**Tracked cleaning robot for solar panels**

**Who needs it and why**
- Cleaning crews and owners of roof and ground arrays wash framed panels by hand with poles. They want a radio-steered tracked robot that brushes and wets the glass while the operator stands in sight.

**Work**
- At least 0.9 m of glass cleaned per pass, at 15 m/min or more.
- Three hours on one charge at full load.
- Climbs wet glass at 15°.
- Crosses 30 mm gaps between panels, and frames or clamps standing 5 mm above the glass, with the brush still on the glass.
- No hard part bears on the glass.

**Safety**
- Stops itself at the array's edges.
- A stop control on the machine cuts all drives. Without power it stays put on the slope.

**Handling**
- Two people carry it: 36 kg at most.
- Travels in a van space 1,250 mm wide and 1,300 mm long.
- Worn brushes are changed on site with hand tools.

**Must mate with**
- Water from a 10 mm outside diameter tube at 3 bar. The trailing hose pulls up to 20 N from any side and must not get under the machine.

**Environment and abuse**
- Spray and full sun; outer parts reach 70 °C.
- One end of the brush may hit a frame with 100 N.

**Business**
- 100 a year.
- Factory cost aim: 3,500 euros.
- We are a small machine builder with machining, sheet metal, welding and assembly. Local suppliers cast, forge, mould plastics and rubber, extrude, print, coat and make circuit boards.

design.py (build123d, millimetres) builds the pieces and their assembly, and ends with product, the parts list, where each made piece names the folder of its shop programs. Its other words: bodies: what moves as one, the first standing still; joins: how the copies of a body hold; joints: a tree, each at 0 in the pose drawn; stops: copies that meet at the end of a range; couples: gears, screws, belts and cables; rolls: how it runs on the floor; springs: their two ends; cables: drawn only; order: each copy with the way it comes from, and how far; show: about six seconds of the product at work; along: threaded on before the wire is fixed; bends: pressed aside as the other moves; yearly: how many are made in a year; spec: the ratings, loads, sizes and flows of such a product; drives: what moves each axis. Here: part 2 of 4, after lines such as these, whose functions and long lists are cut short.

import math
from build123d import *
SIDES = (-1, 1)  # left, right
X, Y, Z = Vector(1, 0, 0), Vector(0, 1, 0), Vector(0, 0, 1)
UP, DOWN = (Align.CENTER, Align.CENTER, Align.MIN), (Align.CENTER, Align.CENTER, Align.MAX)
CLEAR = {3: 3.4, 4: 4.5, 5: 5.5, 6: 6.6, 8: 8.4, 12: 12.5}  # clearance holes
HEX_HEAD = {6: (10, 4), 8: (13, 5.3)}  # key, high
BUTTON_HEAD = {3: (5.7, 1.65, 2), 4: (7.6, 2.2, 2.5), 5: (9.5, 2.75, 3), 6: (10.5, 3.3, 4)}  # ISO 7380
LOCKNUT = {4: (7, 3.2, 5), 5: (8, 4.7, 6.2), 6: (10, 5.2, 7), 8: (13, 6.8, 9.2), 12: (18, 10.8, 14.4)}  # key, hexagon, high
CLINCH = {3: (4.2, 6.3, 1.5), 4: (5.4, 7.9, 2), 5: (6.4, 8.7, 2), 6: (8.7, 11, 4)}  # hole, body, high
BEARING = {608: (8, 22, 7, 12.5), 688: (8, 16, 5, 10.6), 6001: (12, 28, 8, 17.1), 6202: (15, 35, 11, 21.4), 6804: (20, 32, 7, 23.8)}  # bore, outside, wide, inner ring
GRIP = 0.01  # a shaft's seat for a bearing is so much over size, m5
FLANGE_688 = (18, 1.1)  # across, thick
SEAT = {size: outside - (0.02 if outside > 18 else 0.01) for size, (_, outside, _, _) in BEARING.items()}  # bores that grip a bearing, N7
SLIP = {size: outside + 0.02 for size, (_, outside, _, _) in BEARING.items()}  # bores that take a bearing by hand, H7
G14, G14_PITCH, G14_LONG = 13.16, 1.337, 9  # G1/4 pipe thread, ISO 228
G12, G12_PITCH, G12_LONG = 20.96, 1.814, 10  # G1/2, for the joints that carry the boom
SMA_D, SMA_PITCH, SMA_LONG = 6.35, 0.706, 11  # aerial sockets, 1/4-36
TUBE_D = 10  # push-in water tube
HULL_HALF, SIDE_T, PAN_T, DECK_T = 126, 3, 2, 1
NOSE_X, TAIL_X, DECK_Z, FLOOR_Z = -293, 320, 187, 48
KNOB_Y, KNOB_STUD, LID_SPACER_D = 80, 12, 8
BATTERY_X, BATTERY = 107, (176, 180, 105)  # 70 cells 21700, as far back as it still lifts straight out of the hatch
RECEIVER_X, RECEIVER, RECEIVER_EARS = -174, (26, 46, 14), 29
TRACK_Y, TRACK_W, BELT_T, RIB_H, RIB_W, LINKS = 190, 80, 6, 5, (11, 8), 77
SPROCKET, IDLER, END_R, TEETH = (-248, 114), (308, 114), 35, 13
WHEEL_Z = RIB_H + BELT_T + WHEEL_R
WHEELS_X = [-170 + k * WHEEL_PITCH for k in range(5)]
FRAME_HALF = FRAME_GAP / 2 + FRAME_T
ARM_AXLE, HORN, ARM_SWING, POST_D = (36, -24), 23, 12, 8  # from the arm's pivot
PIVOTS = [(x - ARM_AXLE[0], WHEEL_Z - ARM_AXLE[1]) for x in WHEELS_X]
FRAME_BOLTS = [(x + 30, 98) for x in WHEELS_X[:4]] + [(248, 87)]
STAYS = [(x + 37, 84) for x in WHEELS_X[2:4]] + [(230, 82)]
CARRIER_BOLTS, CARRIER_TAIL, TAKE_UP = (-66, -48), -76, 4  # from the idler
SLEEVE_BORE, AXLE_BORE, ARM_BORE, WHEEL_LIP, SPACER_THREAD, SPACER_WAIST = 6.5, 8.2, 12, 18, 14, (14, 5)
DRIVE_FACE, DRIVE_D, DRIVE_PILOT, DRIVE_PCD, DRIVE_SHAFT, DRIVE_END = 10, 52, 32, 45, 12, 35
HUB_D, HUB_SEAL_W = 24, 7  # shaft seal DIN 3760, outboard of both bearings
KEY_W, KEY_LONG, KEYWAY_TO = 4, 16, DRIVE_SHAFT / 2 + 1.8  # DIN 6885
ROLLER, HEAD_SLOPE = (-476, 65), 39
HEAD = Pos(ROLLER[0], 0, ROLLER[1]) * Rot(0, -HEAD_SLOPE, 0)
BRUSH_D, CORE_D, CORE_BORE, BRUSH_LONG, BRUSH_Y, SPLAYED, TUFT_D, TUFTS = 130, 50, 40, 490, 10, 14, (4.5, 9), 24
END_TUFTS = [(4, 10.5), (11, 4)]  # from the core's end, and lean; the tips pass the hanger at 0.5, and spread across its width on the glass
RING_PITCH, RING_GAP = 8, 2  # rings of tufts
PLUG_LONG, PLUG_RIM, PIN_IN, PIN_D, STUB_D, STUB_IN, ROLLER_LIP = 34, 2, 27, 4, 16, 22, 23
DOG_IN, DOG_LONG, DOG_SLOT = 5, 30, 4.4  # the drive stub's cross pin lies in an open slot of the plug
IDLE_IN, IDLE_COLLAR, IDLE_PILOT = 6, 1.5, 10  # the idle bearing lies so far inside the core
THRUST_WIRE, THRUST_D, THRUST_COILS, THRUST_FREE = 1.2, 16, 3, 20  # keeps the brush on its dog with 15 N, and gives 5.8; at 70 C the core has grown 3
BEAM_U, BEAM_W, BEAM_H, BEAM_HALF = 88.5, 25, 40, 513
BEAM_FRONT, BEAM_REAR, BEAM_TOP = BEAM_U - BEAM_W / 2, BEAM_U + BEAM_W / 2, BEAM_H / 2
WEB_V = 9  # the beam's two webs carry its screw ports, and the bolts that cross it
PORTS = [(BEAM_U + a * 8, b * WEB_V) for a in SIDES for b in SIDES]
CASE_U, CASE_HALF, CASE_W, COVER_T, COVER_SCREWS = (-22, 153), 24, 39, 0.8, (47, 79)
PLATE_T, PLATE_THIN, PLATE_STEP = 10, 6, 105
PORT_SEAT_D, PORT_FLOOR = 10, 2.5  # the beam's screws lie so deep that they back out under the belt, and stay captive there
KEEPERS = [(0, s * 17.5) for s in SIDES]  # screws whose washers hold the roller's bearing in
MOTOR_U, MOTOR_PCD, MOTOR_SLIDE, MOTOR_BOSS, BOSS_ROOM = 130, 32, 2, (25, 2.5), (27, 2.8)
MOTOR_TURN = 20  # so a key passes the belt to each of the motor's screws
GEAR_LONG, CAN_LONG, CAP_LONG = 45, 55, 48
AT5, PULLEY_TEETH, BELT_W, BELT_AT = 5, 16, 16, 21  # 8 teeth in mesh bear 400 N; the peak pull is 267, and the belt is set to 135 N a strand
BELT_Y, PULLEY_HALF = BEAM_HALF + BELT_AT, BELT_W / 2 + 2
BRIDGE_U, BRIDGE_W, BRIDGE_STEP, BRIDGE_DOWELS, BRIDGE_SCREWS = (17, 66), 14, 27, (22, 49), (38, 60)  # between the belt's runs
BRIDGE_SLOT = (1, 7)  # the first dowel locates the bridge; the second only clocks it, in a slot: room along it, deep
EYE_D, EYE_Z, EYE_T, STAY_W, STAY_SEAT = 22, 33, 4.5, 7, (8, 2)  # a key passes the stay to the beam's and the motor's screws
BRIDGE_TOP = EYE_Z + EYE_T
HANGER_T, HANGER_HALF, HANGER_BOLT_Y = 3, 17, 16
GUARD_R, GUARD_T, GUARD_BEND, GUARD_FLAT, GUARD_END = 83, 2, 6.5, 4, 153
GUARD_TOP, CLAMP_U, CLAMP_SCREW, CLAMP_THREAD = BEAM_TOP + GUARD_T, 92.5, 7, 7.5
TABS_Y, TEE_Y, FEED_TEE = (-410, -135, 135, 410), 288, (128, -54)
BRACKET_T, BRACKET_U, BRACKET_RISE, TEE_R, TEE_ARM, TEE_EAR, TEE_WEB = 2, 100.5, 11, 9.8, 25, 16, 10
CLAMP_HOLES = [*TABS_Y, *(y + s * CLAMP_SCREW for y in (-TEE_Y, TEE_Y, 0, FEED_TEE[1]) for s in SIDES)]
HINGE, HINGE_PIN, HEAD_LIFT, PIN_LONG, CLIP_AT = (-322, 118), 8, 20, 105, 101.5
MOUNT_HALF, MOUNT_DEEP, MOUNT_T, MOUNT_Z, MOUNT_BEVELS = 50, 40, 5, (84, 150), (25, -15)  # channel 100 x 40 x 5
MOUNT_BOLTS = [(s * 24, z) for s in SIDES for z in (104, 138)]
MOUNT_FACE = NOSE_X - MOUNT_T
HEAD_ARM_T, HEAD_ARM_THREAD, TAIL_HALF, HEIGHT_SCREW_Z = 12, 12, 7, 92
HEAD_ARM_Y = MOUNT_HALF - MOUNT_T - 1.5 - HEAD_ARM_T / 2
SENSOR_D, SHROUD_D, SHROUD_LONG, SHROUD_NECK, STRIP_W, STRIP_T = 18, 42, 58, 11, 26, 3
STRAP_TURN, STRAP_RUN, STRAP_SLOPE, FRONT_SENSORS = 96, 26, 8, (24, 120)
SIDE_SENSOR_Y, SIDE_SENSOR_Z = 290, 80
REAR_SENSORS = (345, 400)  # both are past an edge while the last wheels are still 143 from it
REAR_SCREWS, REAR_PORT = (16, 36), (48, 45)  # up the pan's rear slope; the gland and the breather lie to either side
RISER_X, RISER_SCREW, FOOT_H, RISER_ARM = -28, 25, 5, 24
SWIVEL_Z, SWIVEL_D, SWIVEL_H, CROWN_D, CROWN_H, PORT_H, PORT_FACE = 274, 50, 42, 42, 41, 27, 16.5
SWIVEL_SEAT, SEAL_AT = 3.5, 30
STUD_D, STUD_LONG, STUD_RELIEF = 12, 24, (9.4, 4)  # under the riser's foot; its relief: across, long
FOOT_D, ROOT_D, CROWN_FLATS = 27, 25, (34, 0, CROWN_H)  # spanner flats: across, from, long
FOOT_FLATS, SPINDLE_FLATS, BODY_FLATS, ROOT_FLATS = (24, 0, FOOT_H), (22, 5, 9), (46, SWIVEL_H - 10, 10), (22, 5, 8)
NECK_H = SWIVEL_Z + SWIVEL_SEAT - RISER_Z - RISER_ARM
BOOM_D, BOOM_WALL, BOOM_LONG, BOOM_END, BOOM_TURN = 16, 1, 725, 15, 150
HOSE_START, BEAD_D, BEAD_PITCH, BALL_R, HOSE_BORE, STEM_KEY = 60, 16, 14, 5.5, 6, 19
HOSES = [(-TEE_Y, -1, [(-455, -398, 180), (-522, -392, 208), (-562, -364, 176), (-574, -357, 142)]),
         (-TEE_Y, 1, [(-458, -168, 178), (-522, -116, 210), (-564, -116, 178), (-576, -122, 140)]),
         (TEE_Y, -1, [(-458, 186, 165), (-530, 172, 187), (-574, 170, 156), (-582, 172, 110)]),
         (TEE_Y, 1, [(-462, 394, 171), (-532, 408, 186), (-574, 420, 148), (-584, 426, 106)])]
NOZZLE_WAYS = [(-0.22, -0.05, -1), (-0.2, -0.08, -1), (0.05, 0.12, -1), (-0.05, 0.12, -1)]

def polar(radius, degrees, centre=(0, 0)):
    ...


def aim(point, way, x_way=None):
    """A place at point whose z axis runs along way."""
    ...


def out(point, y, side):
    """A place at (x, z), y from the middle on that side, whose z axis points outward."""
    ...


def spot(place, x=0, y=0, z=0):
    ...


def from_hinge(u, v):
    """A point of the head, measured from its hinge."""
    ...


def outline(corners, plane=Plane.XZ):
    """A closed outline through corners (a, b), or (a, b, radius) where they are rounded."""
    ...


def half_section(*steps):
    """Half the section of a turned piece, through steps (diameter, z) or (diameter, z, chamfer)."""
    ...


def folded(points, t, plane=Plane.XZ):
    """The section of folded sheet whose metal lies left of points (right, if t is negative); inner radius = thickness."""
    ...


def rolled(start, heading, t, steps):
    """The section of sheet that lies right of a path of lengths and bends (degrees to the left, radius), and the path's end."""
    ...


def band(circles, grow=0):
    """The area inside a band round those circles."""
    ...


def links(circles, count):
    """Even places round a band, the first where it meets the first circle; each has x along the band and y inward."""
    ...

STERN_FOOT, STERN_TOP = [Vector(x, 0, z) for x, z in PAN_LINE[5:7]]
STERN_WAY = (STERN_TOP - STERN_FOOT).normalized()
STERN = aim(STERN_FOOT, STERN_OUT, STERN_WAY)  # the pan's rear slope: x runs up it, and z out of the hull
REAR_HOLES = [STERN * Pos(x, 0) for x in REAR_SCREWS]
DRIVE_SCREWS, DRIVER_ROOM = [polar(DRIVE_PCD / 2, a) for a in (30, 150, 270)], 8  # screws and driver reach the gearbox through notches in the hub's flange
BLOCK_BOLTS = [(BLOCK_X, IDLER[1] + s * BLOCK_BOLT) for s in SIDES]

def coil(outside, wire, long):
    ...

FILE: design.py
def make_side_sensor_bracket():
    y, z = TRACK_Y + FRAME_HALF, FRAME_BOLTS[0][1]
    with BuildPart() as bracket:  # z runs outward from the frame plate; the bolt is at the origin
        extrude(folded([(-10, 0), (21, 0), (SIDE_SENSOR_Z + STRIP_T - z, SIDE_SENSOR_Y - 22 - y), (SIDE_SENSOR_Z + STRIP_T - z, SIDE_SENSOR_Y + 15 - y)], STRIP_T, Plane.YZ),
                STRIP_W / 2, both=True)
        with BuildSketch():  # an open slot: it drops in behind the loosened bolt's head
            SlotCenterPoint((0, -6), (0, 0), CLEAR[6])
        extrude(amount=STRIP_T, both=True, mode=Mode.SUBTRACT)
        with Locations(aim((0, SIDE_SENSOR_Z - z, SIDE_SENSOR_Y - y), Y)):
            Cylinder(SENSOR_D / 2 + 0.2, 10, mode=Mode.SUBTRACT)
    return bracket.part


def make_rear_sensor_strap():
    top, foot = SIDE_SENSOR_Z + STRIP_T, spot(STERN, REAR_SCREWS[0] - 8)
    knee = STERN_FOOT + STERN_WAY * ((top - STERN_FOOT.Z) / STERN_WAY.Z)
    with BuildPart() as strap:
        extrude(folded([(foot.X, foot.Z), (knee.X, top), (REAR_SENSORS[-1] + 15, top)], -STRIP_T), STRIP_W / 2, both=True)
        with Locations(*REAR_HOLES):
            Cylinder(CLEAR[4] / 2, 10, mode=Mode.SUBTRACT)
        with Locations(*[(x, 0, top) for x in REAR_SENSORS]):
            Hole(SENSOR_D / 2 + 0.2)
    return strap.part


# ---------------------------------------------------------------- brush head

def make_head_bracket():  # its back lies on y = 0
    (low, high), (rise, fall) = MOUNT_Z, [MOUNT_DEEP * math.tan(math.radians(a)) for a in MOUNT_BEVELS]
    with BuildPart() as bracket:
        extrude(outline([(0, low), (MOUNT_DEEP, low + rise), (MOUNT_DEEP, high + fall), (0, high)], Plane.YZ), MOUNT_HALF, both=True)
        with Locations((0, MOUNT_T, 0)):
            Box(2 * (MOUNT_HALF - MOUNT_T), MOUNT_DEEP, high, align=(Align.CENTER, Align.MIN, Align.MIN), mode=Mode.SUBTRACT)
        with Locations(aim((MOUNT_HALF, NOSE_X - HINGE[0], HINGE[1]), X)):
            Hole(HINGE_PIN / 2 + 0.1)
        with Locations(*[aim((x, MOUNT_T, z), Y) for x, z in MOUNT_BOLTS]):
            Hole(CLEAR[6] / 2)
    return bracket.part


U, V = spot(HEAD, x=1) - HEAD.position, spot(HEAD, z=1) - HEAD.position  # the head's axes
HEAD_ARM_HOLES = [Vector(x, 0, z) for x, z in (from_hinge(BEAM_REAR, s * WEB_V) for s in SIDES)]


def make_head_arm():  # about its hinge; the tail carries a height screw, and the horn's flat meets the bracket at full lift
    horn, tail = polar(MOUNT_FACE - HINGE[0], HEAD_LIFT), HEIGHT_SCREW_Z - HINGE[1]
    with BuildPart() as arm:
        extrude(outline([from_hinge(BEAM_REAR, -BEAM_TOP), (-TAIL_HALF, -13, 8), (-TAIL_HALF, tail - 8, 2), (TAIL_HALF, tail - 8, 3), *[(*polar(s, HEAD_LIFT + 90, horn), 3) for s in (10, 25)],
                         (0, 32, 6), (-22, 15, 20), (*from_hinge(BEAM_REAR + 21, 15), 10), from_hinge(BEAM_REAR, BEAM_TOP)]), HEAD_ARM_T / 2, both=True)
        with Locations(out((0, 0), HEAD_ARM_T / 2, 1)):
            Hole(HINGE_PIN / 2 + 1)
        with Locations(aim((-TAIL_HALF, 0, tail), -X)):
            Hole(3, 20)
        with Locations(*[aim(p, -U) for p in HEAD_ARM_HOLES]):
            Hole(3, HEAD_ARM_THREAD)
    return arm.part


BEAM_BOLTS = [(y, s * WEB_V, CLEAR[d]) for y, d in ((-HEAD_ARM_Y, 6), (HEAD_ARM_Y, 6), (HANGER_BOLT_Y, 5)) for s in SIDES]
# The extrusion's three hollows, about its middle; the upper one leaves a rib for the guard's screws
BEAM_HOLLOWS = [[(a * u, b * v) for a, b in ((1, 1), (-1, 1), (-1, -1), (1, -1)) for u, v in [(10.5, 4.5), (4, 4.5), (4, 7)][::a * b]],
                [(a * u, -v) for a in SIDES for u, v in [(10.5, 17.5), (10.5, 13.5), (4, 13.5), (4, 11)][::a]],
                [(-4, 11), (0, 11), (0, 17.5), (-10.5, 17.5), (-10.5, 13.5), (-4, 13.5)]]
PORT_D, PORT_DEEP = 4.2, 14


def make_beam():
    with BuildPart() as beam:
        with BuildSketch(Plane.XZ):
            with Locations((BEAM_U, 0)):
                Rectangle(BEAM_W, BEAM_H)
                for hollow in BEAM_HOLLOWS:
                    Polygon(*hollow, align=None, mode=Mode.SUBTRACT)
            with Locations(*PORTS):
                Circle(PORT_D / 2, mode=Mode.SUBTRACT)
        extrude(amount=BEAM_HALF, both=True)
        with Locations(*[out(p, BEAM_HALF, s) for s in SIDES for p in PORTS]):
            Hole(2.5, PORT_DEEP)
        with Locations(*[(CLAMP_U, y, BEAM_TOP) for y in CLAMP_HOLES]):
            Hole(2, CLAMP_THREAD)
        for y, v, d in BEAM_BOLTS:
            with Locations(aim((BEAM_REAR, y, v), X)):
                Hole(d / 2)
    return beam.part


MOTOR_SCREWS = [polar(MOTOR_PCD / 2, MOTOR_TURN + 90 * k, (MOTOR_U, 0)) for k in range(4)]
PLATE_U, PLATE_HALF = (CASE_U[0] + COVER_T + 0.3, CASE_U[1] - COVER_T - 0.3), CASE_HALF - COVER_T
COVER_SCREW_Z, COVER_THREAD, COVER_DRILL = PLATE_T / 2, 6.3, 7.4  # the drill stops short of the seats of the beam's screws


def make_case_plate():  # z runs outward from the beam's end
    seat, wide = SLIP[6001], BEARING[6001][2]
    with BuildPart() as plate:
        with BuildSketch():
            with Locations((sum(PLATE_U) / 2, 0)):
                RectangleRounded(PLATE_U[1] - PLATE_U[0], 2 * PLATE_HALF, 3)
            with Locations(*MOTOR_SCREWS):  # the motor slides to tension the belt
                SlotCenterToCenter(2 * MOTOR_SLIDE, CLEAR[4], mode=Mode.SUBTRACT)
            with Locations((MOTOR_U, 0)):
                SlotCenterToCenter(2 * MOTOR_SLIDE, 12, mode=Mode.SUBTRACT)
            with Locations(*KEEPERS, *[(u, 0) for u in BRIDGE_SCREWS + BRIDGE_DOWELS]):
                Circle(2, mode=Mode.SUBTRACT)
        extrude(amount=PLATE_T)
        with Locations((0, 0, PLATE_T)), Locations(*PORTS):
            CounterBoreHole(CLEAR[5] / 2, PORT_SEAT_D / 2, PLATE_T - PORT_FLOOR)
        with BuildSketch():  # room for the gearbox's boss
            with Locations((MOTOR_U, 0)):
                SlotCenterToCenter(2 * MOTOR_SLIDE, BOSS_ROOM[0])
        extrude(amount=BOSS_ROOM[1], mode=Mode.SUBTRACT)
        with Locations((PLATE_STEP, 0, PLATE_THIN)):
            Box(60, 60, PLATE_T, align=(Align.MIN, Align.CENTER, Align.MIN), mode=Mode.SUBTRACT)
        revolve(half_section((0, 0), (seat + 1, 0), (seat, 0.5), (seat, wide), (ROLLER_LIP, wide), (ROLLER_LIP, PLATE_T), (0, PLATE_T)), Axis.Z, mode=Mode.SUBTRACT)
        with Locations(*[aim((u, s * PLATE_HALF, COVER_SCREW_Z), Y * s) for s in SIDES for u in COVER_SCREWS]):
            Hole(2, COVER_THREAD)
    return plate.part


def bridge_plan():
    with BuildSketch() as plan:
        Circle(EYE_D / 2)
        Rectangle(BRIDGE_U[1], BRIDGE_W, align=(Align.MIN, Align.CENTER))
        fillet(plan.vertices().filter_by_position(Axis.X, 0, EYE_D / 2), 6)
    return plan.sketch


def make_case_bridge():  # stands on the plate on two dowels, and reaches over the roller's pulley to the stub's outer bearing
    with BuildPart() as bridge:
        with BuildSketch(Plane.XY.offset(PLATE_T)):
            add(bridge_plan())
            Circle(SEAT[688] / 2, mode=Mode.SUBTRACT)
            for places, d in ((BRIDGE_DOWELS[:1], PIN_D), (BRIDGE_SCREWS, CLEAR[4])):
                with Locations(*[(u, 0) for u in places]):
                    Circle(d / 2, mode=Mode.SUBTRACT)
        extrude(amount=BRIDGE_TOP - PLATE_T)
        with BuildSketch(Plane.XY.offset(PLATE_T)):  # slot for the second dowel
            with Locations((BRIDGE_DOWELS[1], 0)):
                SlotCenterToCenter(BRIDGE_SLOT[0], PIN_D)
        extrude(amount=BRIDGE_SLOT[1], mode=Mode.SUBTRACT)
        with Locations((BRIDGE_U[0], 0, EYE_Z)):  # room for the pulley
            Box(60, 60, 60, align=(Align.MAX, Align.CENTER, Align.MAX), mode=Mode.SUBTRACT)
        with Locations((BRIDGE_STEP, 0, EYE_Z)):  # seat for the stay
            Box(60, 60, 60, align=(Align.MIN, Align.CENTER, Align.MIN), mode=Mode.SUBTRACT)
    return bridge.part


def make_motor_stay():  # carries the motor shaft's outer bearing; levered off the bridge's step, it takes the motor along and tensions the belt
    half = [(BRIDGE_STEP + MOTOR_SLIDE + 1, BRIDGE_W / 2, 1), (BRIDGE_U[1] + 2, BRIDGE_W / 2, 3), (BRIDGE_U[1] + 7, STAY_W / 2, 6), (MOTOR_U, STAY_W / 2)]
    with BuildPart() as stay:
        with BuildSketch(Plane.XY.offset(EYE_Z)) as plan:
            add(outline([(u, -v, *r) for u, v, *r in half] + half[::-1], Plane.XY))
            with Locations((MOTOR_U, 0)):
                Circle(EYE_D / 2)
            fillet(plan.vertices().filter_by_position(Axis.X, MOTOR_U - EYE_D / 2, MOTOR_U), 5.5)
            with Locations((MOTOR_U, 0)):
                Circle(SEAT[688] / 2, mode=Mode.SUBTRACT)
        extrude(amount=EYE_T)
        for wide, deep in ((CLEAR[4], EYE_T), STAY_SEAT):
            with BuildSketch(Plane.XY.offset(BRIDGE_TOP)):
                with Locations(*[(u, 0) for u in BRIDGE_SCREWS]):
                    SlotCenterToCenter(2 * MOTOR_SLIDE, wide)
            extrude(amount=-deep, mode=Mode.SUBTRACT)
    return stay.part


COVER_INSET = 2 * COVER_T + 0.3  # the walls end so far from each corner


def make_case_cover():
    (low, high), middle = CASE_U, sum(CASE_U) / 2
    with BuildPart() as cover:
        extrude(folded([(-CASE_HALF, 0), (-CASE_HALF, CASE_W), (CASE_HALF, CASE_W), (CASE_HALF, 0)], -COVER_T, Plane.YZ.offset(middle)), (high - low) / 2 - COVER_INSET, both=True)
        extrude(folded([(low, 0), (low, CASE_W), (high, CASE_W), (high, 0)], -COVER_T), CASE_HALF - COVER_INSET, both=True)
        with Locations(*[aim((u, CASE_HALF, COVER_SCREW_Z), Y) for u in COVER_SCREWS]):
            Hole(CLEAR[4] / 2)
    return cover.part


def make_centre_hanger():  # a thin blade, so that the two brushes close up on it
    with BuildPart() as hanger:
        extrude(folded([(-20, -HANGER_T / 2), (BEAM_FRONT, -HANGER_T / 2), (BEAM_FRONT, HANGER_BOLT_Y + 10)], HANGER_T, Plane.XY), HANGER_HALF, both=True)
        with BuildSketch(Plane.XZ):
            SlotCenterPoint((BEAM_U, 0), (0, 0), 2 * HANGER_HALF)
        extrude(amount=50, both=True, mode=Mode.INTERSECT)
        with Locations(out((0, 0), HANGER_T / 2, 1)):
            Hole(IDLE_PILOT / 2 + 0.1)
        with Locations(*[aim((BEAM_FRONT, HANGER_BOLT_Y, s * WEB_V), X) for s in SIDES]):
            Hole(CLEAR[5] / 2)
    return hanger.part


def make_roller_plug():  # the driven end; z runs out of the brush's core
    with BuildPart() as plug:
        revolve(half_section((STUB_D, -PLUG_LONG, 0.5), (CORE_BORE, -PLUG_LONG, 1), (CORE_BORE, 0), (CORE_D, 0), (CORE_D, PLUG_RIM, 0.5), (STUB_D, PLUG_RIM, 1)), Axis.Z)
        with Locations(aim((CORE_D, 0, -PIN_IN), X)):
            Hole(PIN_D / 2, 2 * CORE_D)
        with Locations((0, 0, -DOG_IN - PIN_D / 2)):
            Box(2 * CORE_D, DOG_SLOT, PLUG_LONG, align=UP, mode=Mode.SUBTRACT)
    return plug.part


def make_idler_plug():  # pressed into the core's inner end, with the bearing pressed into it
    _, outside, wide, _ = BEARING[6001]
    seat, grip, floor = outside - 0.08, CORE_BORE + 0.08, -IDLE_IN - wide
    with BuildPart() as plug:
        revolve(half_section((ROLLER_LIP, floor - 8), (grip, floor - 8, 1), (grip, 0), (CORE_D, 0), (CORE_D, PLUG_RIM, 0.5), (seat, PLUG_RIM, 1), (seat, floor), (ROLLER_LIP, floor)), Axis.Z)
    return plug.part


DRIVE_SHOULDER, THRUST_AT = BEAM_HALF - BRUSH_Y - BRUSH_LONG, HANGER_T / 2 + IDLE_COLLAR
THRUST_LONG = BRUSH_Y + IDLE_IN - THRUST_AT
STUB_END, STUB_BELT, FLAT_AT, FLAT_LONG = DRIVE_SHOULDER + BRIDGE_TOP, DRIVE_SHOULDER + BELT_AT, 3, 8


def make_drive_stub():  # stays in its case with both bearings and the pulley; the brush slips on to it
    bore, step, tail = BEARING[6001][0], STUB_BELT - PULLEY_HALF, BEARING[688][0] - 0.01
    with BuildPart() as stub:
        revolve(half_section((0, -STUB_IN), (STUB_D - 0.1, -STUB_IN, 1), (STUB_D - 0.1, DRIVE_SHOULDER, 0.3), (bore + GRIP, DRIVE_SHOULDER), (bore + GRIP, step, 0.6),
                             (tail, step), (tail, STUB_END, 0.5), (0, STUB_END)), Axis.Z)
        with Locations((FLAT_AT, 0, STUB_BELT)):  # flat for the pulley's set screw
            Box(4, 10, FLAT_LONG, align=(Align.MIN, Align.CENTER, Align.CENTER), mode=Mode.SUBTRACT)
        with Locations(aim((STUB_D, 0, -DOG_IN), X)):
            Hole(PIN_D / 2, 2 * STUB_D)
    return stub.part


IDLE_END = BRUSH_Y + IDLE_IN + BEARING[6001][2] + 2


def make_idle_stub():  # stands on the hanger, and the brush's bearing slides on it; z runs from the hanger's middle
    face, seat = HANGER_T / 2, BEARING[6001][0] - 0.03
    with BuildPart() as stub:
        revolve(half_section((CLEAR[5], 0.2), (IDLE_PILOT, 0.2, 0.3), (IDLE_PILOT, face), (20, face), (20, THRUST_AT, 0.3), (seat, THRUST_AT), (seat, IDLE_END, 1),
                             (CLEAR[5], IDLE_END)), Axis.Z)
    return stub.part


def make_thrust_spring():
    return coil(THRUST_D, THRUST_WIRE, THRUST_LONG)


# The guard leaves the beam's top by a tight bend, and then runs round the roller's axis
GUARD_FOOT = math.sqrt((GUARD_R + GUARD_BEND) ** 2 + GUARD_FLAT ** 2 - (GUARD_TOP + GUARD_BEND) ** 2)
GUARD_START = math.degrees(math.atan2(GUARD_TOP + GUARD_BEND, GUARD_FOOT) + math.atan2(GUARD_FLAT, GUARD_R + GUARD_BEND))
OVER_GUARD = [BEAM_REAR - GUARD_FOOT, (GUARD_START - 90, GUARD_BEND)]


def make_guard():
    path = [BEAM_REAR - GUARD_FOOT, (GUARD_START - 90, GUARD_BEND + GUARD_T), GUARD_FLAT, (GUARD_END - GUARD_START, GUARD_R - GUARD_T), 3]
    with BuildPart() as guard:
        extrude(rolled((BEAM_REAR, BEAM_TOP), 180, GUARD_T, path)[0], BEAM_HALF - 2, both=True)
        with Locations(*[(CLAMP_U, y, GUARD_TOP) for y in CLAMP_HOLES]):
            Hole(CLEAR[5] / 2, GUARD_T)
    return guard.part


def make_guard_tab():
    with BuildPart() as tab:
        extrude(rolled((BEAM_REAR, GUARD_TOP), 180, BRACKET_T, OVER_GUARD + [20])[0], 12, both=True)
        with Locations((CLAMP_U, 0, GUARD_TOP + BRACKET_T)):
            Hole(CLEAR[4] / 2)
    return tab.part


def strap_section():
    """The front sensors' strap follows the guard, then reaches forward; also the end of its underside."""
    kink = HEAD_SLOPE + STRAP_TURN + 90 - (180 - STRAP_SLOPE)
    return rolled((BEAM_REAR, GUARD_TOP), 180, STRIP_T, OVER_GUARD + [GUARD_FLAT, (STRAP_TURN - GUARD_START, GUARD_R), STRAP_RUN, (-kink, 2 * STRIP_T), FRONT_SENSORS[-1] + 18])


def front_sensor_places():
    """In the head's frame, on the strap's underside."""
    end, back = strap_section()[1], -STRAP_SLOPE - HEAD_SLOPE
    return [Pos(u, 0, v) * Rot(0, -back, 0) for u, v in (polar(FRONT_SENSORS[-1] + 18 - s, back, end) for s in FRONT_SENSORS)]


def make_sensor_strap():
    section, places = strap_section()[0], front_sensor_places()
    with BuildPart() as strap:
        extrude(section, STRIP_W / 2, both=True)
        with Locations(*[(CLAMP_U, s * CLAMP_SCREW, GUARD_TOP + STRIP_T) for s in SIDES]):
            Hole(CLEAR[4] / 2)
        with Locations(*places):
            Cylinder(SENSOR_D / 2 + 0.2, 10, mode=Mode.SUBTRACT)
    return strap.part


def make_sensor_shroud():
    with BuildPart() as shroud:
        revolve(half_section((SENSOR_D, 0), (STRIP_W, 0), (SHROUD_D, -8), (SHROUD_D, -SHROUD_LONG, 0.6), (SHROUD_D - 5, -SHROUD_LONG), (SHROUD_D - 5, -SHROUD_NECK),
                             (SENSOR_D, -SHROUD_NECK)), Axis.Z)
    return shroud.part


# A fitting's place on its bracket: x along the beam, y up, z forward from the bracket's face
BRACKET_FACE = Pos(BRACKET_U, 0, 0) * Rot(0, HEAD_SLOPE, 0) * aim((-BRACKET_T, 0, BRACKET_RISE), -X, -Y)


def upright_bracket(half):
    with BuildPart() as bracket:
        extrude(folded([(GUARD_FOOT + 1, 0), (BRACKET_U, 0), polar(BRACKET_RISE + TEE_EAR + 7, 90 - HEAD_SLOPE, (BRACKET_U, 0))], BRACKET_T), half, both=True)
        with Locations(*[(CLAMP_U, s * CLAMP_SCREW, BRACKET_T) for s in SIDES], *[BRACKET_FACE * Pos(s * TEE_EAR, TEE_EAR) for s in SIDES]):
            Hole(CLEAR[4] / 2, BRACKET_T)
    return bracket.part


def make_fitting_bracket():
    return upright_bracket(TEE_EAR + 7)


def make_hose_bracket():  # reaches behind the hexagons of both hoses' stems, and keeps them from turning in their tee
    return upright_bracket(TEE_ARM + 14)


def make_tee_plate():
    start, end = GUARD_FOOT + 1, FEED_TEE[0] + TEE_EAR + 7
    with BuildPart() as plate:
        with BuildSketch():
            with Locations(((start + end) / 2, 0)):
                RectangleRounded(end - start, 2 * TEE_EAR + 14, 4)
            with Locations(*[(CLAMP_U, s * CLAMP_SCREW) for s in SIDES], *[(FEED_TEE[0] + TEE_EAR, s * TEE_EAR) for s in SIDES]):
                Circle(CLEAR[4] / 2, mode=Mode.SUBTRACT)
        extrude(amount=BRACKET_T)
    return plate.part


# ---------------------------------------------------------------- riser, swivel and boom

RELIEF, RELIEF_D = 3, 18  # behind each male G1/2 thread


def pipe_thread(shoulder, way):
    """The steps of a male G1/2 thread, from its shoulder to its tip."""
    return [(RELIEF_D, shoulder), (RELIEF_D, shoulder + way * RELIEF), (G12, shoulder + way * RELIEF), (G12, shoulder + way * (G12_LONG + 1), 1)]


def spanner_flats(across, start, long, turn=0):
    """What is cut away for two flats that face along y, or are turned so far from it."""
    with BuildPart() as cuts:
        with Locations((0, 0, start)), PolarLocations(across / 2, 2, 90 + turn):
            Box(across, across, long, align=(Align.MIN, Align.CENTER, Align.MIN))
    return cuts.part

def make_riser_foot():  # plugs the riser tee, and is bolted through the lid
    neck, relief = STUD_RELIEF
    with BuildPart() as foot:
        revolve(half_section((0, -STUD_LONG), (STUD_D, -STUD_LONG, 1.2), (STUD_D, -relief), (neck, -relief), (neck, 0), (FOOT_D, 0, 0.4), (FOOT_D, FOOT_H, 0.4),
                             *pipe_thread(FOOT_H, 1), (0, FOOT_H + G12_LONG + 1)), Axis.Z)
        add(spanner_flats(*FOOT_FLATS), mode=Mode.SUBTRACT)
    return foot.part


SPINDLE_END, SPINDLE_BORE, SEAL_BORE, SEAL_GROOVE, WAY_D = 33.5, 6, 12, 9.5, 7
NECK_D = 25  # the body's circlip passes over it


def make_swivel_spindle():  # z = 0 is the bearings' shoulder
    bore, _, wide, _ = BEARING[6202]
    (across, start, long), land = SPINDLE_FLATS, SEAL_BORE - 0.2
    with BuildPart() as spindle:
        revolve(half_section((SPINDLE_BORE, -NECK_H - G12_LONG - 1), *pipe_thread(-NECK_H, -1)[::-1], (NECK_D, -NECK_H, 0.4), (NECK_D, -8, 0.4), (19.5, -8), (19.5, 0, 0.3), (bore + GRIP, 0),
                             (bore + GRIP, 2 * wide), (14.3, 2 * wide), (14.3, 2 * wide + 1.1), (bore, 2 * wide + 1.1),  # DIN 471 groove
                             (bore, 2 * wide + 3, 0.5), (land, 2 * wide + 3),
                             (land, SEAL_AT - 1.05), (SEAL_GROOVE, SEAL_AT - 1.05), (SEAL_GROOVE, SEAL_AT + 1.05), (land, SEAL_AT + 1.05),  # O-ring groove
                             (land, SPINDLE_END, 0.6), (SPINDLE_BORE, SPINDLE_END)), Axis.Z)
        add(spanner_flats(across, start - NECK_H, long), mode=Mode.SUBTRACT)
    return spindle.part


def make_swivel_body():
    _, seat, wide, _ = BEARING[6202]
    top = SWIVEL_SEAT + 2 * wide
    with BuildPart() as body:
        revolve(half_section((seat, 0, 0.5), (SWIVEL_D, 0, 1), (SWIVEL_D, SWIVEL_H, 1.5), *pipe_thread(SWIVEL_H, 1), (WAY_D, SWIVEL_H + G12_LONG + 1),
                             (WAY_D, SWIVEL_SEAT + SPINDLE_END + 1), (SEAL_BORE, SWIVEL_SEAT + SPINDLE_END + 1), (SEAL_BORE, top + 4, 0.8), (29, top + 4), (29, top), (seat, top),
                             (seat, SWIVEL_SEAT), (37, SWIVEL_SEAT), (37, SWIVEL_SEAT - 1.6), (seat, SWIVEL_SEAT - 1.6)), Axis.Z)  # DIN 472 groove
        add(spanner_flats(*BODY_FLATS, 90), mode=Mode.SUBTRACT)
    return body.part


G14_CORE, G12_CORE, CROWN_BORE, PORT_SEAT = 11.8, 19, 14, 26


def make_swivel_head():
    with BuildPart() as head:
        revolve(half_section((G12, 0), (CROWN_D, 0, 0.5), (CROWN_D, CROWN_H, 1), (0, CROWN_H), (0, PORT_H + WAY_D / 2), (WAY_D, PORT_H + WAY_D / 2), (WAY_D, CROWN_BORE),
                             (G12_CORE, CROWN_BORE), (G12_CORE, G12_LONG + 2), (G12, G12_LONG + 2)), Axis.Z)
        with Locations(aim((PORT_FACE, 0, PORT_H), X)):  # spot face and port for the boom
            Cylinder(PORT_SEAT / 2, 5, align=UP, mode=Mode.SUBTRACT)
            Hole(G12 / 2, G12_LONG + 2)
            Hole(G12_CORE / 2, PORT_FACE)
        add(spanner_flats(*CROWN_FLATS), mode=Mode.SUBTRACT)
    return head.part


BOOM_SPIGOT = BOOM_D - 2 * BOOM_WALL - 0.15


def make_boom_root():
    with BuildPart() as root:
        revolve(half_section((WAY_D, -G12_LONG - 1), *pipe_thread(0, -1)[::-1], (ROOT_D, 0), (ROOT_D, BOOM_END, 0.5), (BOOM_SPIGOT, BOOM_END), (BOOM_SPIGOT, BOOM_END + 8, 0.5),
                             (WAY_D, BOOM_END + 8)), Axis.Z)
        add(spanner_flats(*ROOT_FLATS), mode=Mode.SUBTRACT)
    return root.part


def make_boom_tube():
    with BuildPart() as tube:
        with BuildSketch():
            Circle(BOOM_D / 2)
            Circle(BOOM_D / 2 - BOOM_WALL, mode=Mode.SUBTRACT)
        extrude(amount=BOOM_LONG)
    return tube.part


def make_boom_tip():
    with BuildPart() as tip:
        revolve(half_section((G14_CORE, -8), (BOOM_SPIGOT, -8, 0.3), (BOOM_SPIGOT, 0), (BOOM_D + 2, 0, 0.5), (BOOM_D + 2, BOOM_END, 0.5), (G14, BOOM_END), (G14, BOOM_END - G14_LONG),
                             (G14_CORE, BOOM_END - G14_LONG)), Axis.Z)
    return tip.part


# ---------------------------------------------------------------- standard parts

def socket_screw(d, long, heads=BUTTON_HEAD):
    across, high, key = heads[d]
    with BuildPart() as screw:
        revolve(half_section((0, -long), (d, -long, 0.1 * d), (d, 0), (across, 0), (across, high), (0, high)), Axis.Z)
        fillet(screw.edges().group_by(Axis.Z)[-1], high * (0.85 if heads is BUTTON_HEAD else 0.1))
        with BuildSketch(Plane.XY.offset(high)):
            RegularPolygon(key / 2, 6, major_radius=False)
        extrude(amount=-0.55 * high, mode=Mode.SUBTRACT)
    return screw.part


def make_frame_bolt():  # ISO 7380-2, M6 x 40
    body = socket_screw(6, 40)
    with BuildPart() as screw:
        add(body)
        Cylinder(13.6 / 2, 1.2, align=UP)
    return screw.part


def shoulder_screw(long):  # ISO 7379, 8 with M6
    with BuildPart() as screw:
        revolve(half_section((0, -11), (6, -11, 0.6), (6, 0), (POST_D, 0), (POST_D, long), (13, long), (13, long + 5.5, 0.5), (0, long + 5.5)), Axis.Z)
        with BuildSketch(Plane.XY.offset(long + 5.5)):
            RegularPolygon(2, 6, major_radius=False)
        extrude(amount=-3.3, mode=Mode.SUBTRACT)
    return screw.part


def hex_bolt(d, long):  # ISO 4014 and 4017
    key, high = HEX_HEAD[d]
    with BuildPart() as bolt:
        revolve(half_section((0, -long), (d, -long, 0.1 * d), (d, 0), (0, 0)), Axis.Z)
        with BuildSketch():
            RegularPolygon(key / 2, 6, major_radius=False)
        extrude(amount=high)
    return bolt.part


def nut(d, key, hexagon, high=0):
    with BuildPart() as body:
        with BuildSketch():
            RegularPolygon(key / 2, 6, major_radius=False)
        extrude(amount=hexagon)
        if high:
            Cylinder(0.47 * key, high, align=UP)
        Cylinder(d / 2, 30, mode=Mode.SUBTRACT)
    return body.part


def lock_nut(d):
    return nut(d, *LOCKNUT[d])


def turned(*steps):
    with BuildPart() as part:
        revolve(half_section(*steps), Axis.Z)
    return part.part


def ring(bore, outside, wide):
    return turned((bore, 0), (outside, 0), (outside, wide), (bore, wide))


def clinch_nut(d):
    hole, across, high = CLINCH[d]
    return turned((d, -0.9), (hole, -0.9), (hole, 0), (across, 0), (across, high), (d, high))


def inner_ring(size):
    bore, _, wide, race = BEARING[size]
    return ring(bore, race, wide)


def outer_ring(size):
    _, outside, wide, race = BEARING[size]
    seal = outside - 0.35 * (outside - race)
    return turned((race + 0.1, 0.3), (seal, 0.3), (seal, 0), (outside, 0), (outside, wide), (seal, wide), (seal, wide - 0.3), (race + 0.1, wide - 0.3))


def make_pulley_bearing_outer_ring():
    plain = outer_ring(688)
    with BuildPart() as flanged:
        add(plain)
        add(ring(BEARING[688][1], *FLANGE_688))
    return flanged.part


def make_bridge_dowel():  # ISO 2338 4 x 14
    return turned((0, 0), (PIN_D, 0, 0.4), (PIN_D, 14, 0.4), (0, 14))


def flanged_bush(bore, long, flange):
    return turned((bore, 1 - long), (bore + 2, 1 - long, 0.4), (bore + 2, 0), (flange, 0), (flange, 1), (bore, 1))


def circlip(bore, outside, thick):
    with BuildPart() as clip:
        with BuildSketch():
            Circle(outside / 2)
            Circle(bore / 2, mode=Mode.SUBTRACT)
            Rectangle(outside, 2.5, align=(Align.MIN, Align.CENTER), mode=Mode.SUBTRACT)
        extrude(amount=thick)
    return clip.part


def make_swivel_seal():
    with BuildPart() as seal:
        Torus(SEAL_GROOVE / 2 + 0.75, 0.75)
    return seal.part


def make_hub_seal():  # its lip faces the water
    d, outside = HUB_D, SLIP[6804]
    return turned((d - 0.2, 5), (d + 1, 3.5), (d + 2, 1), (d + 2, 0), (outside, 0), (outside, HUB_SEAL_W), (outside - 2, HUB_SEAL_W), (outside - 2, 1.5), (d + 4, 1.5), (d + 3, 5), (d + 2, 6))


def make_drive_key():  # DIN 6885 A
    with BuildPart() as key:
        with BuildSketch(Plane.YZ.offset(DRIVE_SHAFT / 2 - 2.5)):
            with Locations((0, DRIVE_END - 2 - KEY_LONG / 2)):
                SlotOverall(KEY_LONG, KEY_W, rotation=90)
        extrude(amount=KEY_W)
    return key.part


def make_head_pin():  # ISO 2341 B
    with BuildPart() as pin:
        revolve(half_section((0, -PIN_LONG), (HINGE_PIN - 0.04, -PIN_LONG, 1), (HINGE_PIN - 0.04, 0), (14, 0), (14, 3, 0.8), (0, 3)), Axis.Z)
        with Locations(aim((0, 0, -CLIP_AT), X)):
            Cylinder(1, 10, mode=Mode.SUBTRACT)
    return pin.part


def make_pin_clip():
    grip, loop, bend, y = HINGE_PIN / 2 + 0.85, 3.8, 3.2, 5.1
    x = math.sqrt((grip + bend) ** 2 - y ** 2)
    back, f, g = -x - math.sqrt((bend + loop) ** 2 - (y - loop) ** 2), loop / (loop + bend), grip / (grip + bend)
    with BuildPart() as clip:
        with BuildLine() as wire:
            Line((18, 0), (back, 0))
            a = TangentArc((back, 0), (back + f * (-x - back), loop + f * (y - loop)), tangent=(-1, 0))
            b = TangentArc(a @ 1, (-g * x, g * y), tangent=a % 1)
            c = TangentArc(b @ 1, (g * x, g * y), tangent=b % 1)
            TangentArc(c @ 1, (x + 0.77 * bend, y - 0.64 * bend), tangent=c % 1)
        with BuildSketch(Plane((18, 0, 0), z_dir=-X)):
            Circle(0.8)
        sweep(path=wire.line)
    return clip.part


def make_star_knob():  # DIN 6336, 25 with M5 x 12
    with BuildPart() as knob:
        with BuildSketch(Plane.XY.offset(8)):
            Circle(12.5)
            with PolarLocations(14, 7):
                Circle(3.75, mode=Mode.SUBTRACT)
        extrude(amount=8)
        with Locations((0, 0, -6.5)):
            Sphere(22.5, mode=Mode.INTERSECT)
        revolve(half_section((0, -KNOB_STUD), (5, -KNOB_STUD, 0.5), (5, 0), (12, 0), (12, 8), (0, 8)), Axis.Z)
    return knob.part


def cable_tie(circles, tail):
    """Drawn round circles (x, z, radius); its head lies on the first one's -x side, and the tail is left standing."""
    x, z, r = circles[0]
    with BuildPart() as tie:
        extrude(band(circles, 1), 1.25, both=True)
        extrude(band(circles), 1.25, both=True, mode=Mode.SUBTRACT)
        with Locations(aim((x - r - 0.1, 0, z), -X, Y)):
            Box(4.6, 4.6, 3.8, align=UP)
            with Locations(Pos(0, 0, 2) * Rot(0, -20, 0)):
                Box(2.5, 1, tail, align=UP)
    return tie.part


TIE_Z, TIED_LEAD = 24, 10.4
SPACER_TIE_Y, SPACER_LEAD, CROSSING_Z = HULL_HALF + 24, SPACER_WAIST[0] / 2 + 1.9, 119  # a side sensor's lead lies on a hull spacer, and rises from there over the frame plates


def make_sensor_tie():
    return cable_tie([(0, 0, 8.5), (TIED_LEAD, 0, 1.9)], 36)


def make_lead_tie():
    return cable_tie([(-1.8, 0, 1.7), (1.8, 0, 1.7)], 36)


def make_spacer_tie():  # its tail is cut off
    return cable_tie([(0, 0, SPACER_WAIST[0] / 2), (SPACER_LEAD, 0, 1.9)], 3)


def make_lead_clip():  # self-adhesive; z runs off the wall, and three leads lie under its tongue
    with BuildPart() as clip:
        Box(16, 20, 2, align=UP)
        extrude(outline([(-8, 2), (-6.5, 2), (-6.5, 6), (7, 6), (7, 4), (8.5, 4), (8.5, 7.2), (-8, 7.2)], Plane.YZ), 4, both=True)
    return clip.part


def make_charge_socket():  # M12 A socket, IEC 61076-2-101, in an M16 body; z = 0 is the deck's face
    return turned((0, -19), (7, -19), (7, -15), (16, -15), (16, 0), (20, 0), (20, 4, 0.4), (12, 4), (12, -5), (8.4, -5), (8.4, 3.5), (0, 3.5))


def make_charge_cap():
    return turned((0, 4.5), (9, 4.5), (9, -3), (12, -3, 0.5), (12, 4), (16, 4), (16, 11, 1), (0, 11))


def make_breather():
    with BuildPart() as vent:
        with BuildSketch():
            RegularPolygon(8, 6, major_radius=False)
        extrude(amount=4)
        revolve(half_section((0, -10), (12, -10, 0.8), (12, 0), (15, 0), (15, 6, 0.5), (0, 6)), Axis.Z)
    return vent.part


def gland(d, bore, key):
    with BuildPart() as body:
        with BuildSketch(Plane.XY, Plane.XY.offset(6)):
            RegularPolygon(key / 2, 6, major_radius=False)
        extrude(amount=4)
        revolve(half_section((0, -8), (d, -8), (d, 6), (key, 6), (key, 18), (bore + 4, 24), (0, 24)), Axis.Z)
        Cylinder(bore / 2, 60, mode=Mode.SUBTRACT)
    return body.part


# ---------------------------------------------------------------- bought units

def make_track_motor():  # gearbox, motor and spring brake
    with BuildPart() as motor:
        revolve(half_section((0, -133), (44, -133, 1.5), (44, -114), (42, -114), (42, -113), (44, -113), (44, -46), (DRIVE_D, -46, 1), (DRIVE_D, 0, 0.5), (DRIVE_PILOT, 0), (DRIVE_PILOT, 3),
                             (DRIVE_SHAFT + 0.2, 3), (DRIVE_SHAFT + 0.2, -10), (0, -10)), Axis.Z)
        with Locations(*DRIVE_SCREWS):
            Hole(2, 10)
    return motor.part


def make_track_motor_shaft():
    key = make_drive_key()
    with BuildPart() as shaft:
        revolve(half_section((0, DRIVE_FACE - 10), (DRIVE_SHAFT, DRIVE_FACE - 10), (DRIVE_SHAFT, DRIVE_END, 0.5), (0, DRIVE_END)), Axis.Z)
        add(key, mode=Mode.SUBTRACT)
    return shaft.part


def make_brush_gearbox():
    with BuildPart() as box:
        revolve(half_section((0, -GEAR_LONG), (42, -GEAR_LONG), (42, -8.5), (41, -8.5), (41, -8), (42, -8), (42, 0, 0.4), (MOTOR_BOSS[0], 0), MOTOR_BOSS,
                             (8.2, MOTOR_BOSS[1]), (8.2, -8), (0, -8)), Axis.Z)
        with PolarLocations(MOTOR_PCD / 2, 4, MOTOR_TURN):
            Hole(2, 8)
    return box.part


def make_brush_motor():  # a rolled sleeve lies round its can, and closes in a stepped seam
    band_at, step_at, seam, (first, second) = -12, -24, 0.8, (90, 50)
    with BuildPart() as motor:
        revolve(half_section((0, -CAN_LONG), (45, -CAN_LONG), (45, band_at), (0, band_at)), Axis.Z)
        for angle, low, high in ((first, -CAN_LONG, step_at + seam), (second, step_at, band_at)):
            with Locations(Pos(0, 0, low) * Rot(0, 0, angle)):
                Box(30, seam, high - low, align=(Align.MIN, Align.CENTER, Align.MIN), mode=Mode.SUBTRACT)
        extrude(outline([(0, 0), polar(30, second), polar(30, first)], Plane.XY.offset(step_at)), seam, dir=Z, mode=Mode.SUBTRACT)
        revolve(half_section((0, -CAN_LONG), (43.5, -CAN_LONG), (43.5, 0, 1), (0, 0)), Axis.Z)
    return motor.part


def make_brush_motor_cap():
    with BuildPart() as cap:
        Cylinder(22, CAP_LONG, align=DOWN)
        fillet(cap.edges().group_by(Axis.Z)[0], 6)
        with Locations((0, 0, -CAP_LONG)):
            Cone(4, 6, 8, align=DOWN)
    return cap.part


def make_brush_motor_shaft():
    with BuildPart() as shaft:
        revolve(half_section((0, -8), (8, -8), (8, BRIDGE_TOP, 0.4), (0, BRIDGE_TOP)), Axis.Z)
        with Locations((FLAT_AT, 0, BELT_AT)):
            Box(4, 10, BELT_W, align=(Align.MIN, Align.CENTER, Align.CENTER), mode=Mode.SUBTRACT)
    return shaft.part


PULLEY_R = PULLEY_TEETH * AT5 / (2 * math.pi)
SET_SCREWS = [aim((FLAT_AT + 5, 0, 0), X), aim((0, 9, 0), Y)]  # one on the flat, one on the round


def make_pulley():  # AT5, 16 teeth, its set screws between them; z = 0 is the belt's middle
    with BuildPart() as pulley:
        with BuildSketch():
            Circle(PULLEY_R - 0.6)
            with PolarLocations(PULLEY_R - 0.6, PULLEY_TEETH, 90):
                Polygon((0.3, 2.05), (-1.25, 1.35), (-1.25, -1.35), (0.3, -2.05), align=None, mode=Mode.SUBTRACT)
        extrude(amount=PULLEY_HALF - 1, both=True)
        with Locations(*[(0, 0, s * (PULLEY_HALF - 0.5)) for s in SIDES]):
            Cylinder(14, 1)
        Cylinder(4, 40, mode=Mode.SUBTRACT)
        with Locations(*[aim(way * PULLEY_R, way) for way in (X, Y)]):
            Hole(2, PULLEY_R)
    return pulley.part


def make_set_screw():  # ISO 4026 M4 x 5
    with BuildPart() as screw:
        revolve(half_section((0, -5), (4, -5, 0.5), (4, 0), (0, 0)), Axis.Z)
        with BuildSketch():
            RegularPolygon(1, 6, major_radius=False)
        extrude(amount=-2, mode=Mode.SUBTRACT)
    return screw.part


def make_brush_belt():
    line = [(0, 0, PULLEY_R), (MOTOR_U, 0, PULLEY_R)]
    places = links(line, PULLEY_TEETH + 2 * MOTOR_U // AT5)
    with BuildPart() as belt:
        extrude(band(line, 0.9), BELT_W / 2, both=True)
        extrude(band(line, -0.6), BELT_W / 2, both=True, mode=Mode.SUBTRACT)
        with BuildSketch(Plane.XZ):
            with Locations(*places):
                Polygon((-1.8, 0.4), (1.8, 0.4), (1.25, 1.8), (-1.25, 1.8), align=None)
        extrude(amount=BELT_W / 2, both=True)
    return belt.part


def make_brush():  # rings of nylon tufts on a core; between the splayed end rings only their tips stand apart
    (root, tip), foot, long = TUFT_D, CORE_D / 2 - 2, BRUSH_LONG - 2 * SPLAYED
    with BuildPart() as brush:
        with BuildSketch(*[Plane.XY.offset(SPLAYED + z) for z in range(0, long, RING_PITCH)]):
            Circle(BRUSH_D / 2 - tip)
            with PolarLocations(BRUSH_D / 2 - tip, TUFTS):
                Circle(tip)
        extrude(amount=RING_PITCH - RING_GAP)
        with Locations((0, 0, SPLAYED)):
            Cylinder(BRUSH_D / 2 - tip, long, align=UP)
        Cylinder(CORE_D / 2, BRUSH_LONG, align=UP)
        with Locations(Pos(0, 0, BRUSH_LONG), FLIP), PolarLocations(foot, TUFTS, 180 / TUFTS), Locations(*[Pos(0, 0, -z) * Rot(0, 90 - lean, 45) for z, lean in END_TUFTS]):
            Cone(root / 2, tip / 2, BRUSH_D / 2 - foot - 0.3, align=UP)
        Cylinder(CORE_BORE / 2, BRUSH_LONG, align=UP, mode=Mode.SUBTRACT)
        with Locations(aim((0, 0, BRUSH_LONG - PIN_IN), X)):  # the tufts part for the cross pin
            Cylinder(PIN_D / 2, BRUSH_D, mode=Mode.SUBTRACT)
    return brush.part


def make_edge_sensor():
    return turned((0, -24), (SENSOR_D, -24), (SENSOR_D, 20), (17, 20), (17, 33, 1), (7, 33), (6, 38), (0, 38))


def make_battery():
    with BuildPart() as pack:
        Box(*BATTERY, align=UP)
        fillet(pack.edges(), 4)
    return pack.part


def make_receiver():
    with BuildPart() as receiver:
        Box(*RECEIVER, align=UP)
        Box(10, 2 * RECEIVER_EARS + 10, 2, align=UP)
        with Locations(*[(0, s * RECEIVER_EARS, 2) for s in SIDES]):
            Hole(CLEAR[3] / 2)
    return receiver.part


def make_aerial_socket():  # SMA bulkhead socket, 1/4-36; z = 0 is the deck's underside
    return turned((0, -9), (4, -9), (4, -2), (9.5, -2), (9.5, 0), (SMA_D, 0), (SMA_D, SMA_LONG, 0.4), (0, SMA_LONG))


def make_aerial():  # hinged whip; z = 0 is the deck's top
    with BuildPart() as aerial:
        revolve(half_section((0, SMA_LONG - DECK_T), (SMA_D, SMA_LONG - DECK_T), (SMA_D, 4), (11, 4), (11, 16), (9.5, 17), (9.5, 38, 1), (0, 38)), Axis.Z)
        with Locations(aim((0, 0, 33), X)):
            Cone(4.2, 3, 84, align=UP)
    return aerial.part


def make_stop_button():
    return turned((0, -34), (13, -34), (13, -14), (16, -14), (16, 0), (20, 0), (20, 6), (13, 6), (13, 13), (24, 13), (24, 19), (16, 23), (0, 24))


def make_main_switch():
    return turned((0, -30), (13, -30), (13, -14), (16, -14), (16, 0), (20, 0), (20, 4), (14, 5), (14, 13, 1), (0, 13))


def make_battery_gauge():
    with BuildPart() as gauge:
        Box(26, 48, 8, align=UP)
        fillet(gauge.edges().filter_by(Axis.Z), 3)
        with Locations((0, 0, 8)):
            Box(16, 34, 1, mode=Mode.SUBTRACT)
        with Locations(*[aim((0, s * 18, 0), -Z) for s in SIDES]):
            Hole(1.5, 6)
    return gauge.part


def make_riser_tee():  # G1/2 female, with a G1/4 branch for the tube's fitting
    with BuildPart() as tee:
        for ways, r, d, deep in (((Z, -Z), 12.5, G12, G12_LONG + 2), ((-X,), 8.5, G14, G14_LONG + 2)):
            with Locations(*[aim((0, 0, 0), way) for way in ways]):
                Cylinder(r, RISER_ARM, align=UP)
            with Locations(*[aim(way * RISER_ARM, way) for way in ways]):
                Cylinder(r + 1, 4, align=DOWN)
                Hole(d / 2, deep)
        Cylinder(4.5, 2 * RISER_ARM, mode=Mode.SUBTRACT)
        with Locations(Rot(0, -90, 0)):
            Cylinder(4, RISER_ARM, align=UP, mode=Mode.SUBTRACT)
    return tee.part


def make_push_fitting():  # G1/4 for 10 mm tube
    with BuildPart() as body:
        with BuildSketch():
            RegularPolygon(8.5, 6, major_radius=False)
        extrude(amount=6)
        revolve(half_section((0, -7), (G14, -7, 0.8), (G14, 0), (16.8, 0), (16.8, 21, 0.6), (0, 21)), Axis.Z)
        with Locations((0, 0, 21)):
            CounterBoreHole(3.75, TUBE_D / 2 + 0.1, 18)
    return body.part


def make_collar():
    return turned((TUBE_D + 0.2, 0), (13, 0), (13, 1), (17, 1), (17, 3, 0.4), (TUBE_D + 0.2, 3))


SPLITTER_R, SPLITTER_ARM, SOCKET_AT, SOCKET_D, SOCKET_LONG = 11, 46, 22, 18, 8
SPLITTER_SOCKETS = [aim((-s * SOCKET_AT, 0, SPLITTER_R), X * -s) for s in SIDES]


def tee_body(radius, arm, bore):
    """A tee that lies on z = 0, with its run along x, its branch along y and two ears for screws."""
    with BuildPart() as tee:
        with BuildSketch():
            with Locations((0, (TEE_EAR + 5) / 2)):
                RectangleRounded(2 * TEE_EAR + 10, TEE_EAR + 5, 4)
            with Locations(*[(s * TEE_EAR, TEE_EAR) for s in SIDES]):
                Circle(CLEAR[4] / 2, mode=Mode.SUBTRACT)
        extrude(amount=TEE_WEB)
        with Locations(*[aim((0, 0, radius), way) for way in (X, -X)]):
            Cylinder(radius - 0.3, arm, align=UP)
        with Locations(aim((0, 0, radius), Y)):
            Cylinder(radius - 0.6, arm, align=UP)
        if bore:
            with Locations(*[aim(Z * radius + way * arm, way) for way in (X, -X, Y)]):
                Hole(bore / 2, 17)
            with Locations(aim((0, 0, radius), X)):
                Cylinder(4, 2 * arm, mode=Mode.SUBTRACT)
            with Locations(aim((0, 0, radius), Y)):
                Cylinder(3.5, arm, align=UP, mode=Mode.SUBTRACT)
        else:  # a gland nut on the branch, and a threaded socket at each end of the run
            with Locations(aim(Z * radius + Y * arm, Y)):
                Cylinder(radius + 0.5, 12, align=DOWN)
                Cone(radius - 1, 6, 8, align=UP)
            with Locations(*SPLITTER_SOCKETS):
                Cylinder(radius, arm, align=UP, mode=Mode.SUBTRACT)
                Cylinder(SOCKET_D / 2, SOCKET_LONG, align=UP)
    return tee.part


def make_water_tee():
    return tee_body(TEE_R, TEE_ARM, TUBE_D)


def make_cable_splitter():
    return tee_body(SPLITTER_R, SPLITTER_ARM, 0)


def make_motor_plug():  # keyed, with a screw ring; it comes away with its motor
    long = SPLITTER_ARM - SOCKET_AT
    return turned((SOCKET_D, 0), (21, 0, 0.5), (21, 12, 0.5), (19, 12), (19, long), (12, long + 8), (0, long + 8), (0, SOCKET_LONG + 1), (SOCKET_D, SOCKET_LONG + 1))


def make_hose_stem():  # z runs from the tee's middle
    with BuildPart() as stem:
        with BuildSketch(Plane.XY.offset(TEE_ARM + 5)):
            RegularPolygon(STEM_KEY / 2, 6, major_radius=False)
        extrude(amount=8)
        revolve(half_section((0, TEE_ARM - 17), (TUBE_D, TEE_ARM - 17, 0.5), (TUBE_D, TEE_ARM + 5), (17, TEE_ARM + 5), (17, HOSE_START - 12, 1), (0, HOSE_START - 12)), Axis.Z)
        Cylinder(HOSE_BORE / 2, HOSE_START, align=UP, mode=Mode.SUBTRACT)
    return stem.part


def jointed(skin, socket=False, ball=None, end=0):
    """A part of a jointed hose, with a socket about the origin, a ball further up, or both. skin: (radius, z) from top to bottom; end: where it is cut square."""
    with BuildPart() as part:
        with BuildSketch(Plane.XZ):
            with BuildLine():
                top = [polar(BALL_R, a, (0, ball)) for a in (57, 0, -45)] if ball else [(HOSE_BORE / 2, end)]
                bottom = [polar(BALL_R + 0.02, a) for a in (-21, 20, 57)] if socket else [(HOSE_BORE / 2, end)]
                for arc in (top, bottom):
                    if len(arc) > 1:
                        ThreePointArc(*arc)
                Polyline(top[-1], *skin, bottom[0])
                Line(top[0], bottom[-1])
            make_face()
        revolve(axis=Axis.Z)
    return part.part


def make_hose_base():
    return jointed([(3.9, HOSE_START - 5), (8, HOSE_START - 7), (8, HOSE_START - 12)], ball=HOSE_START, end=HOSE_START - 12)


def make_nozzle():
    with BuildPart() as nozzle:
        add(jointed([(4.5, 47), (5, 42), (7.5, 36), (7.5, 30), (6, 27), (6, 24), (8.5, 18), (8.5, 1), (7, -2)], socket=True, end=47))
        extrude(outline([(-4, 45), (4, 45), (11.5, 59), (11.5, 63), (-11.5, 63), (-11.5, 59)]), 3.5, both=True)  # the fan
        extrude(outline([(-2.5, 44), (2.5, 44), (10.5, 63), (-10.5, 63)]), 1, both=True, mode=Mode.SUBTRACT)
    return nozzle.part


def tee_place(y, lift=0):
    return HEAD * Pos(0, y, GUARD_TOP + lift) * BRACKET_FACE


def hose_place(k):
    y, way, _ = HOSES[k]
    return aim(spot(tee_place(y), z=TEE_R), Y * way, Z)


def hose_joints(k):
    """The place of each ball joint of a hose as it is set; z points to the next, and the last carries the nozzle."""
    start, last = spot(hose_place(k), z=HOSE_START), Vector(NOZZLE_WAYS[k]).normalized()
    through = [Vector(p) for p in HOSES[k][2]]
    line = Edge.make_spline([start, *through], [Y * HOSES[k][1], last])
    fine, joints = line.positions([n / 200 for n in range(201)]) + [through[-1] + last * BEAD_PITCH / 2], [start]
    for p in fine:
        if (p - joints[-1]).length >= BEAD_PITCH:
            joints.append(joints[-1] + (p - joints[-1]).normalized() * BEAD_PITCH)
    return [aim(a, b - a) for a, b in zip(joints, joints[1:])] + [aim(joints[-1], last, last.cross(X))]


def nozzle_place(k):
    return hose_joints(k)[-1]


def make_hose(k):
    link = jointed([(3.9, BEAD_PITCH - 5), (6.4, 6), (BEAD_D / 2, 2.5), (BEAD_D / 2, 0), (6.6, -2)], socket=True, ball=BEAD_PITCH)
    return Compound([place * link for place in hose_joints(k)[:-1]])


# ---------------------------------------------------------------- places; where both sides have copies, the left side's come first

def both(points, y, inward=False):
    """Places at each point on both sides, y from the middle."""
    return [out(p, y, s) * Rot(180 * inward, 0, 0) for s in SIDES for p in points]


def twins(points, y, inward=False):
    """Two places at each point on both sides, y outside and inside the track's middle, that face away from it."""
    return [out(p, TRACK_Y, s) * Rot(flip, 0, 0) * Pos(0, 0, y) * Rot(180 * inward, 0, 0) for s in SIDES for p in points for flip in (0, 180)]


def on_track(points):
    return [Pos(x, s * TRACK_Y, z) for s in SIDES for x, z in points]


def each(places, *offsets):
    return [p * o for p in places for o in offsets]


FLIP = Rot(180, 0, 0)
ROAD_AXLES = [(x, WHEEL_Z) for x in WHEELS_X]
AXLES = ROAD_AXLES + [IDLER]
CARRIER_HOLES = [(IDLER[0] + x, IDLER[1]) for x in CARRIER_BOLTS]
PLATE_BOLTS = PIVOTS + STAYS + BLOCK_BOLTS + CARRIER_HOLES
FRAME_OUT = TRACK_Y + FRAME_HALF
HUBS = [aim((SPROCKET[0], s * HULL_HALF, SPROCKET[1]), Y * s, Z.cross(Y * s)) for s in SIDES]  # a tooth gap lies on top
SIDE_BRACKETS = [aim((x, s * FRAME_OUT, z), Y * s, X * -s) for s in SIDES for x, z in FRAME_BOLTS[:2]]
SIDE_SENSORS = [Pos(x, s * SIDE_SENSOR_Y, SIDE_SENSOR_Z) for s in SIDES for x, _ in FRAME_BOLTS[:2]]
SENSORS = [HEAD * p for p in front_sensor_places()] + SIDE_SENSORS + [Pos(x, 0, SIDE_SENSOR_Z) for x in REAR_SENSORS]
CASES = [HEAD * p for p in both([(0, 0)], BEAM_HALF)]
MOTORS = each(CASES, Pos(MOTOR_U, 0, 0))
BRUSHES = [HEAD * p for p in both([(0, 0)], BRUSH_Y)]
OUTER_ENDS, INNER_ENDS, MIDDLES = each(BRUSHES, Pos(0, 0, BRUSH_LONG)), each(BRUSHES, FLIP), each(BRUSHES, Pos(0, 0, -BRUSH_Y))
ROLLER_BEARINGS = each(BRUSHES, Pos(0, 0, IDLE_IN)) + CASES
PULLEYS, PULLEY_BEARINGS = [each(MOTORS + CASES, Pos(0, 0, z)) for z in (BELT_AT, EYE_Z - FLANGE_688[1])]
FEED = HEAD * Pos(*FEED_TEE, GUARD_TOP + BRACKET_T) * Rot(0, 0, -90)
TEES, SPLITTER = [tee_place(-TEE_Y), tee_place(TEE_Y), FEED], tee_place(0, STRIP_T)
EARS = [Pos(s * TEE_EAR, TEE_EAR) for s in SIDES]
CLAMPS = [y for y in CLAMP_HOLES if abs(y) > CLAMP_SCREW]
SWIVEL = Pos(RISER_X, 0, SWIVEL_Z) * Rot(0, 0, BOOM_TURN)
SPINDLE = Pos(RISER_X, 0, SWIVEL_Z + SWIVEL_SEAT)
BOOM = SWIVEL * aim((PORT_FACE, 0, SWIVEL_H + PORT_H), X)
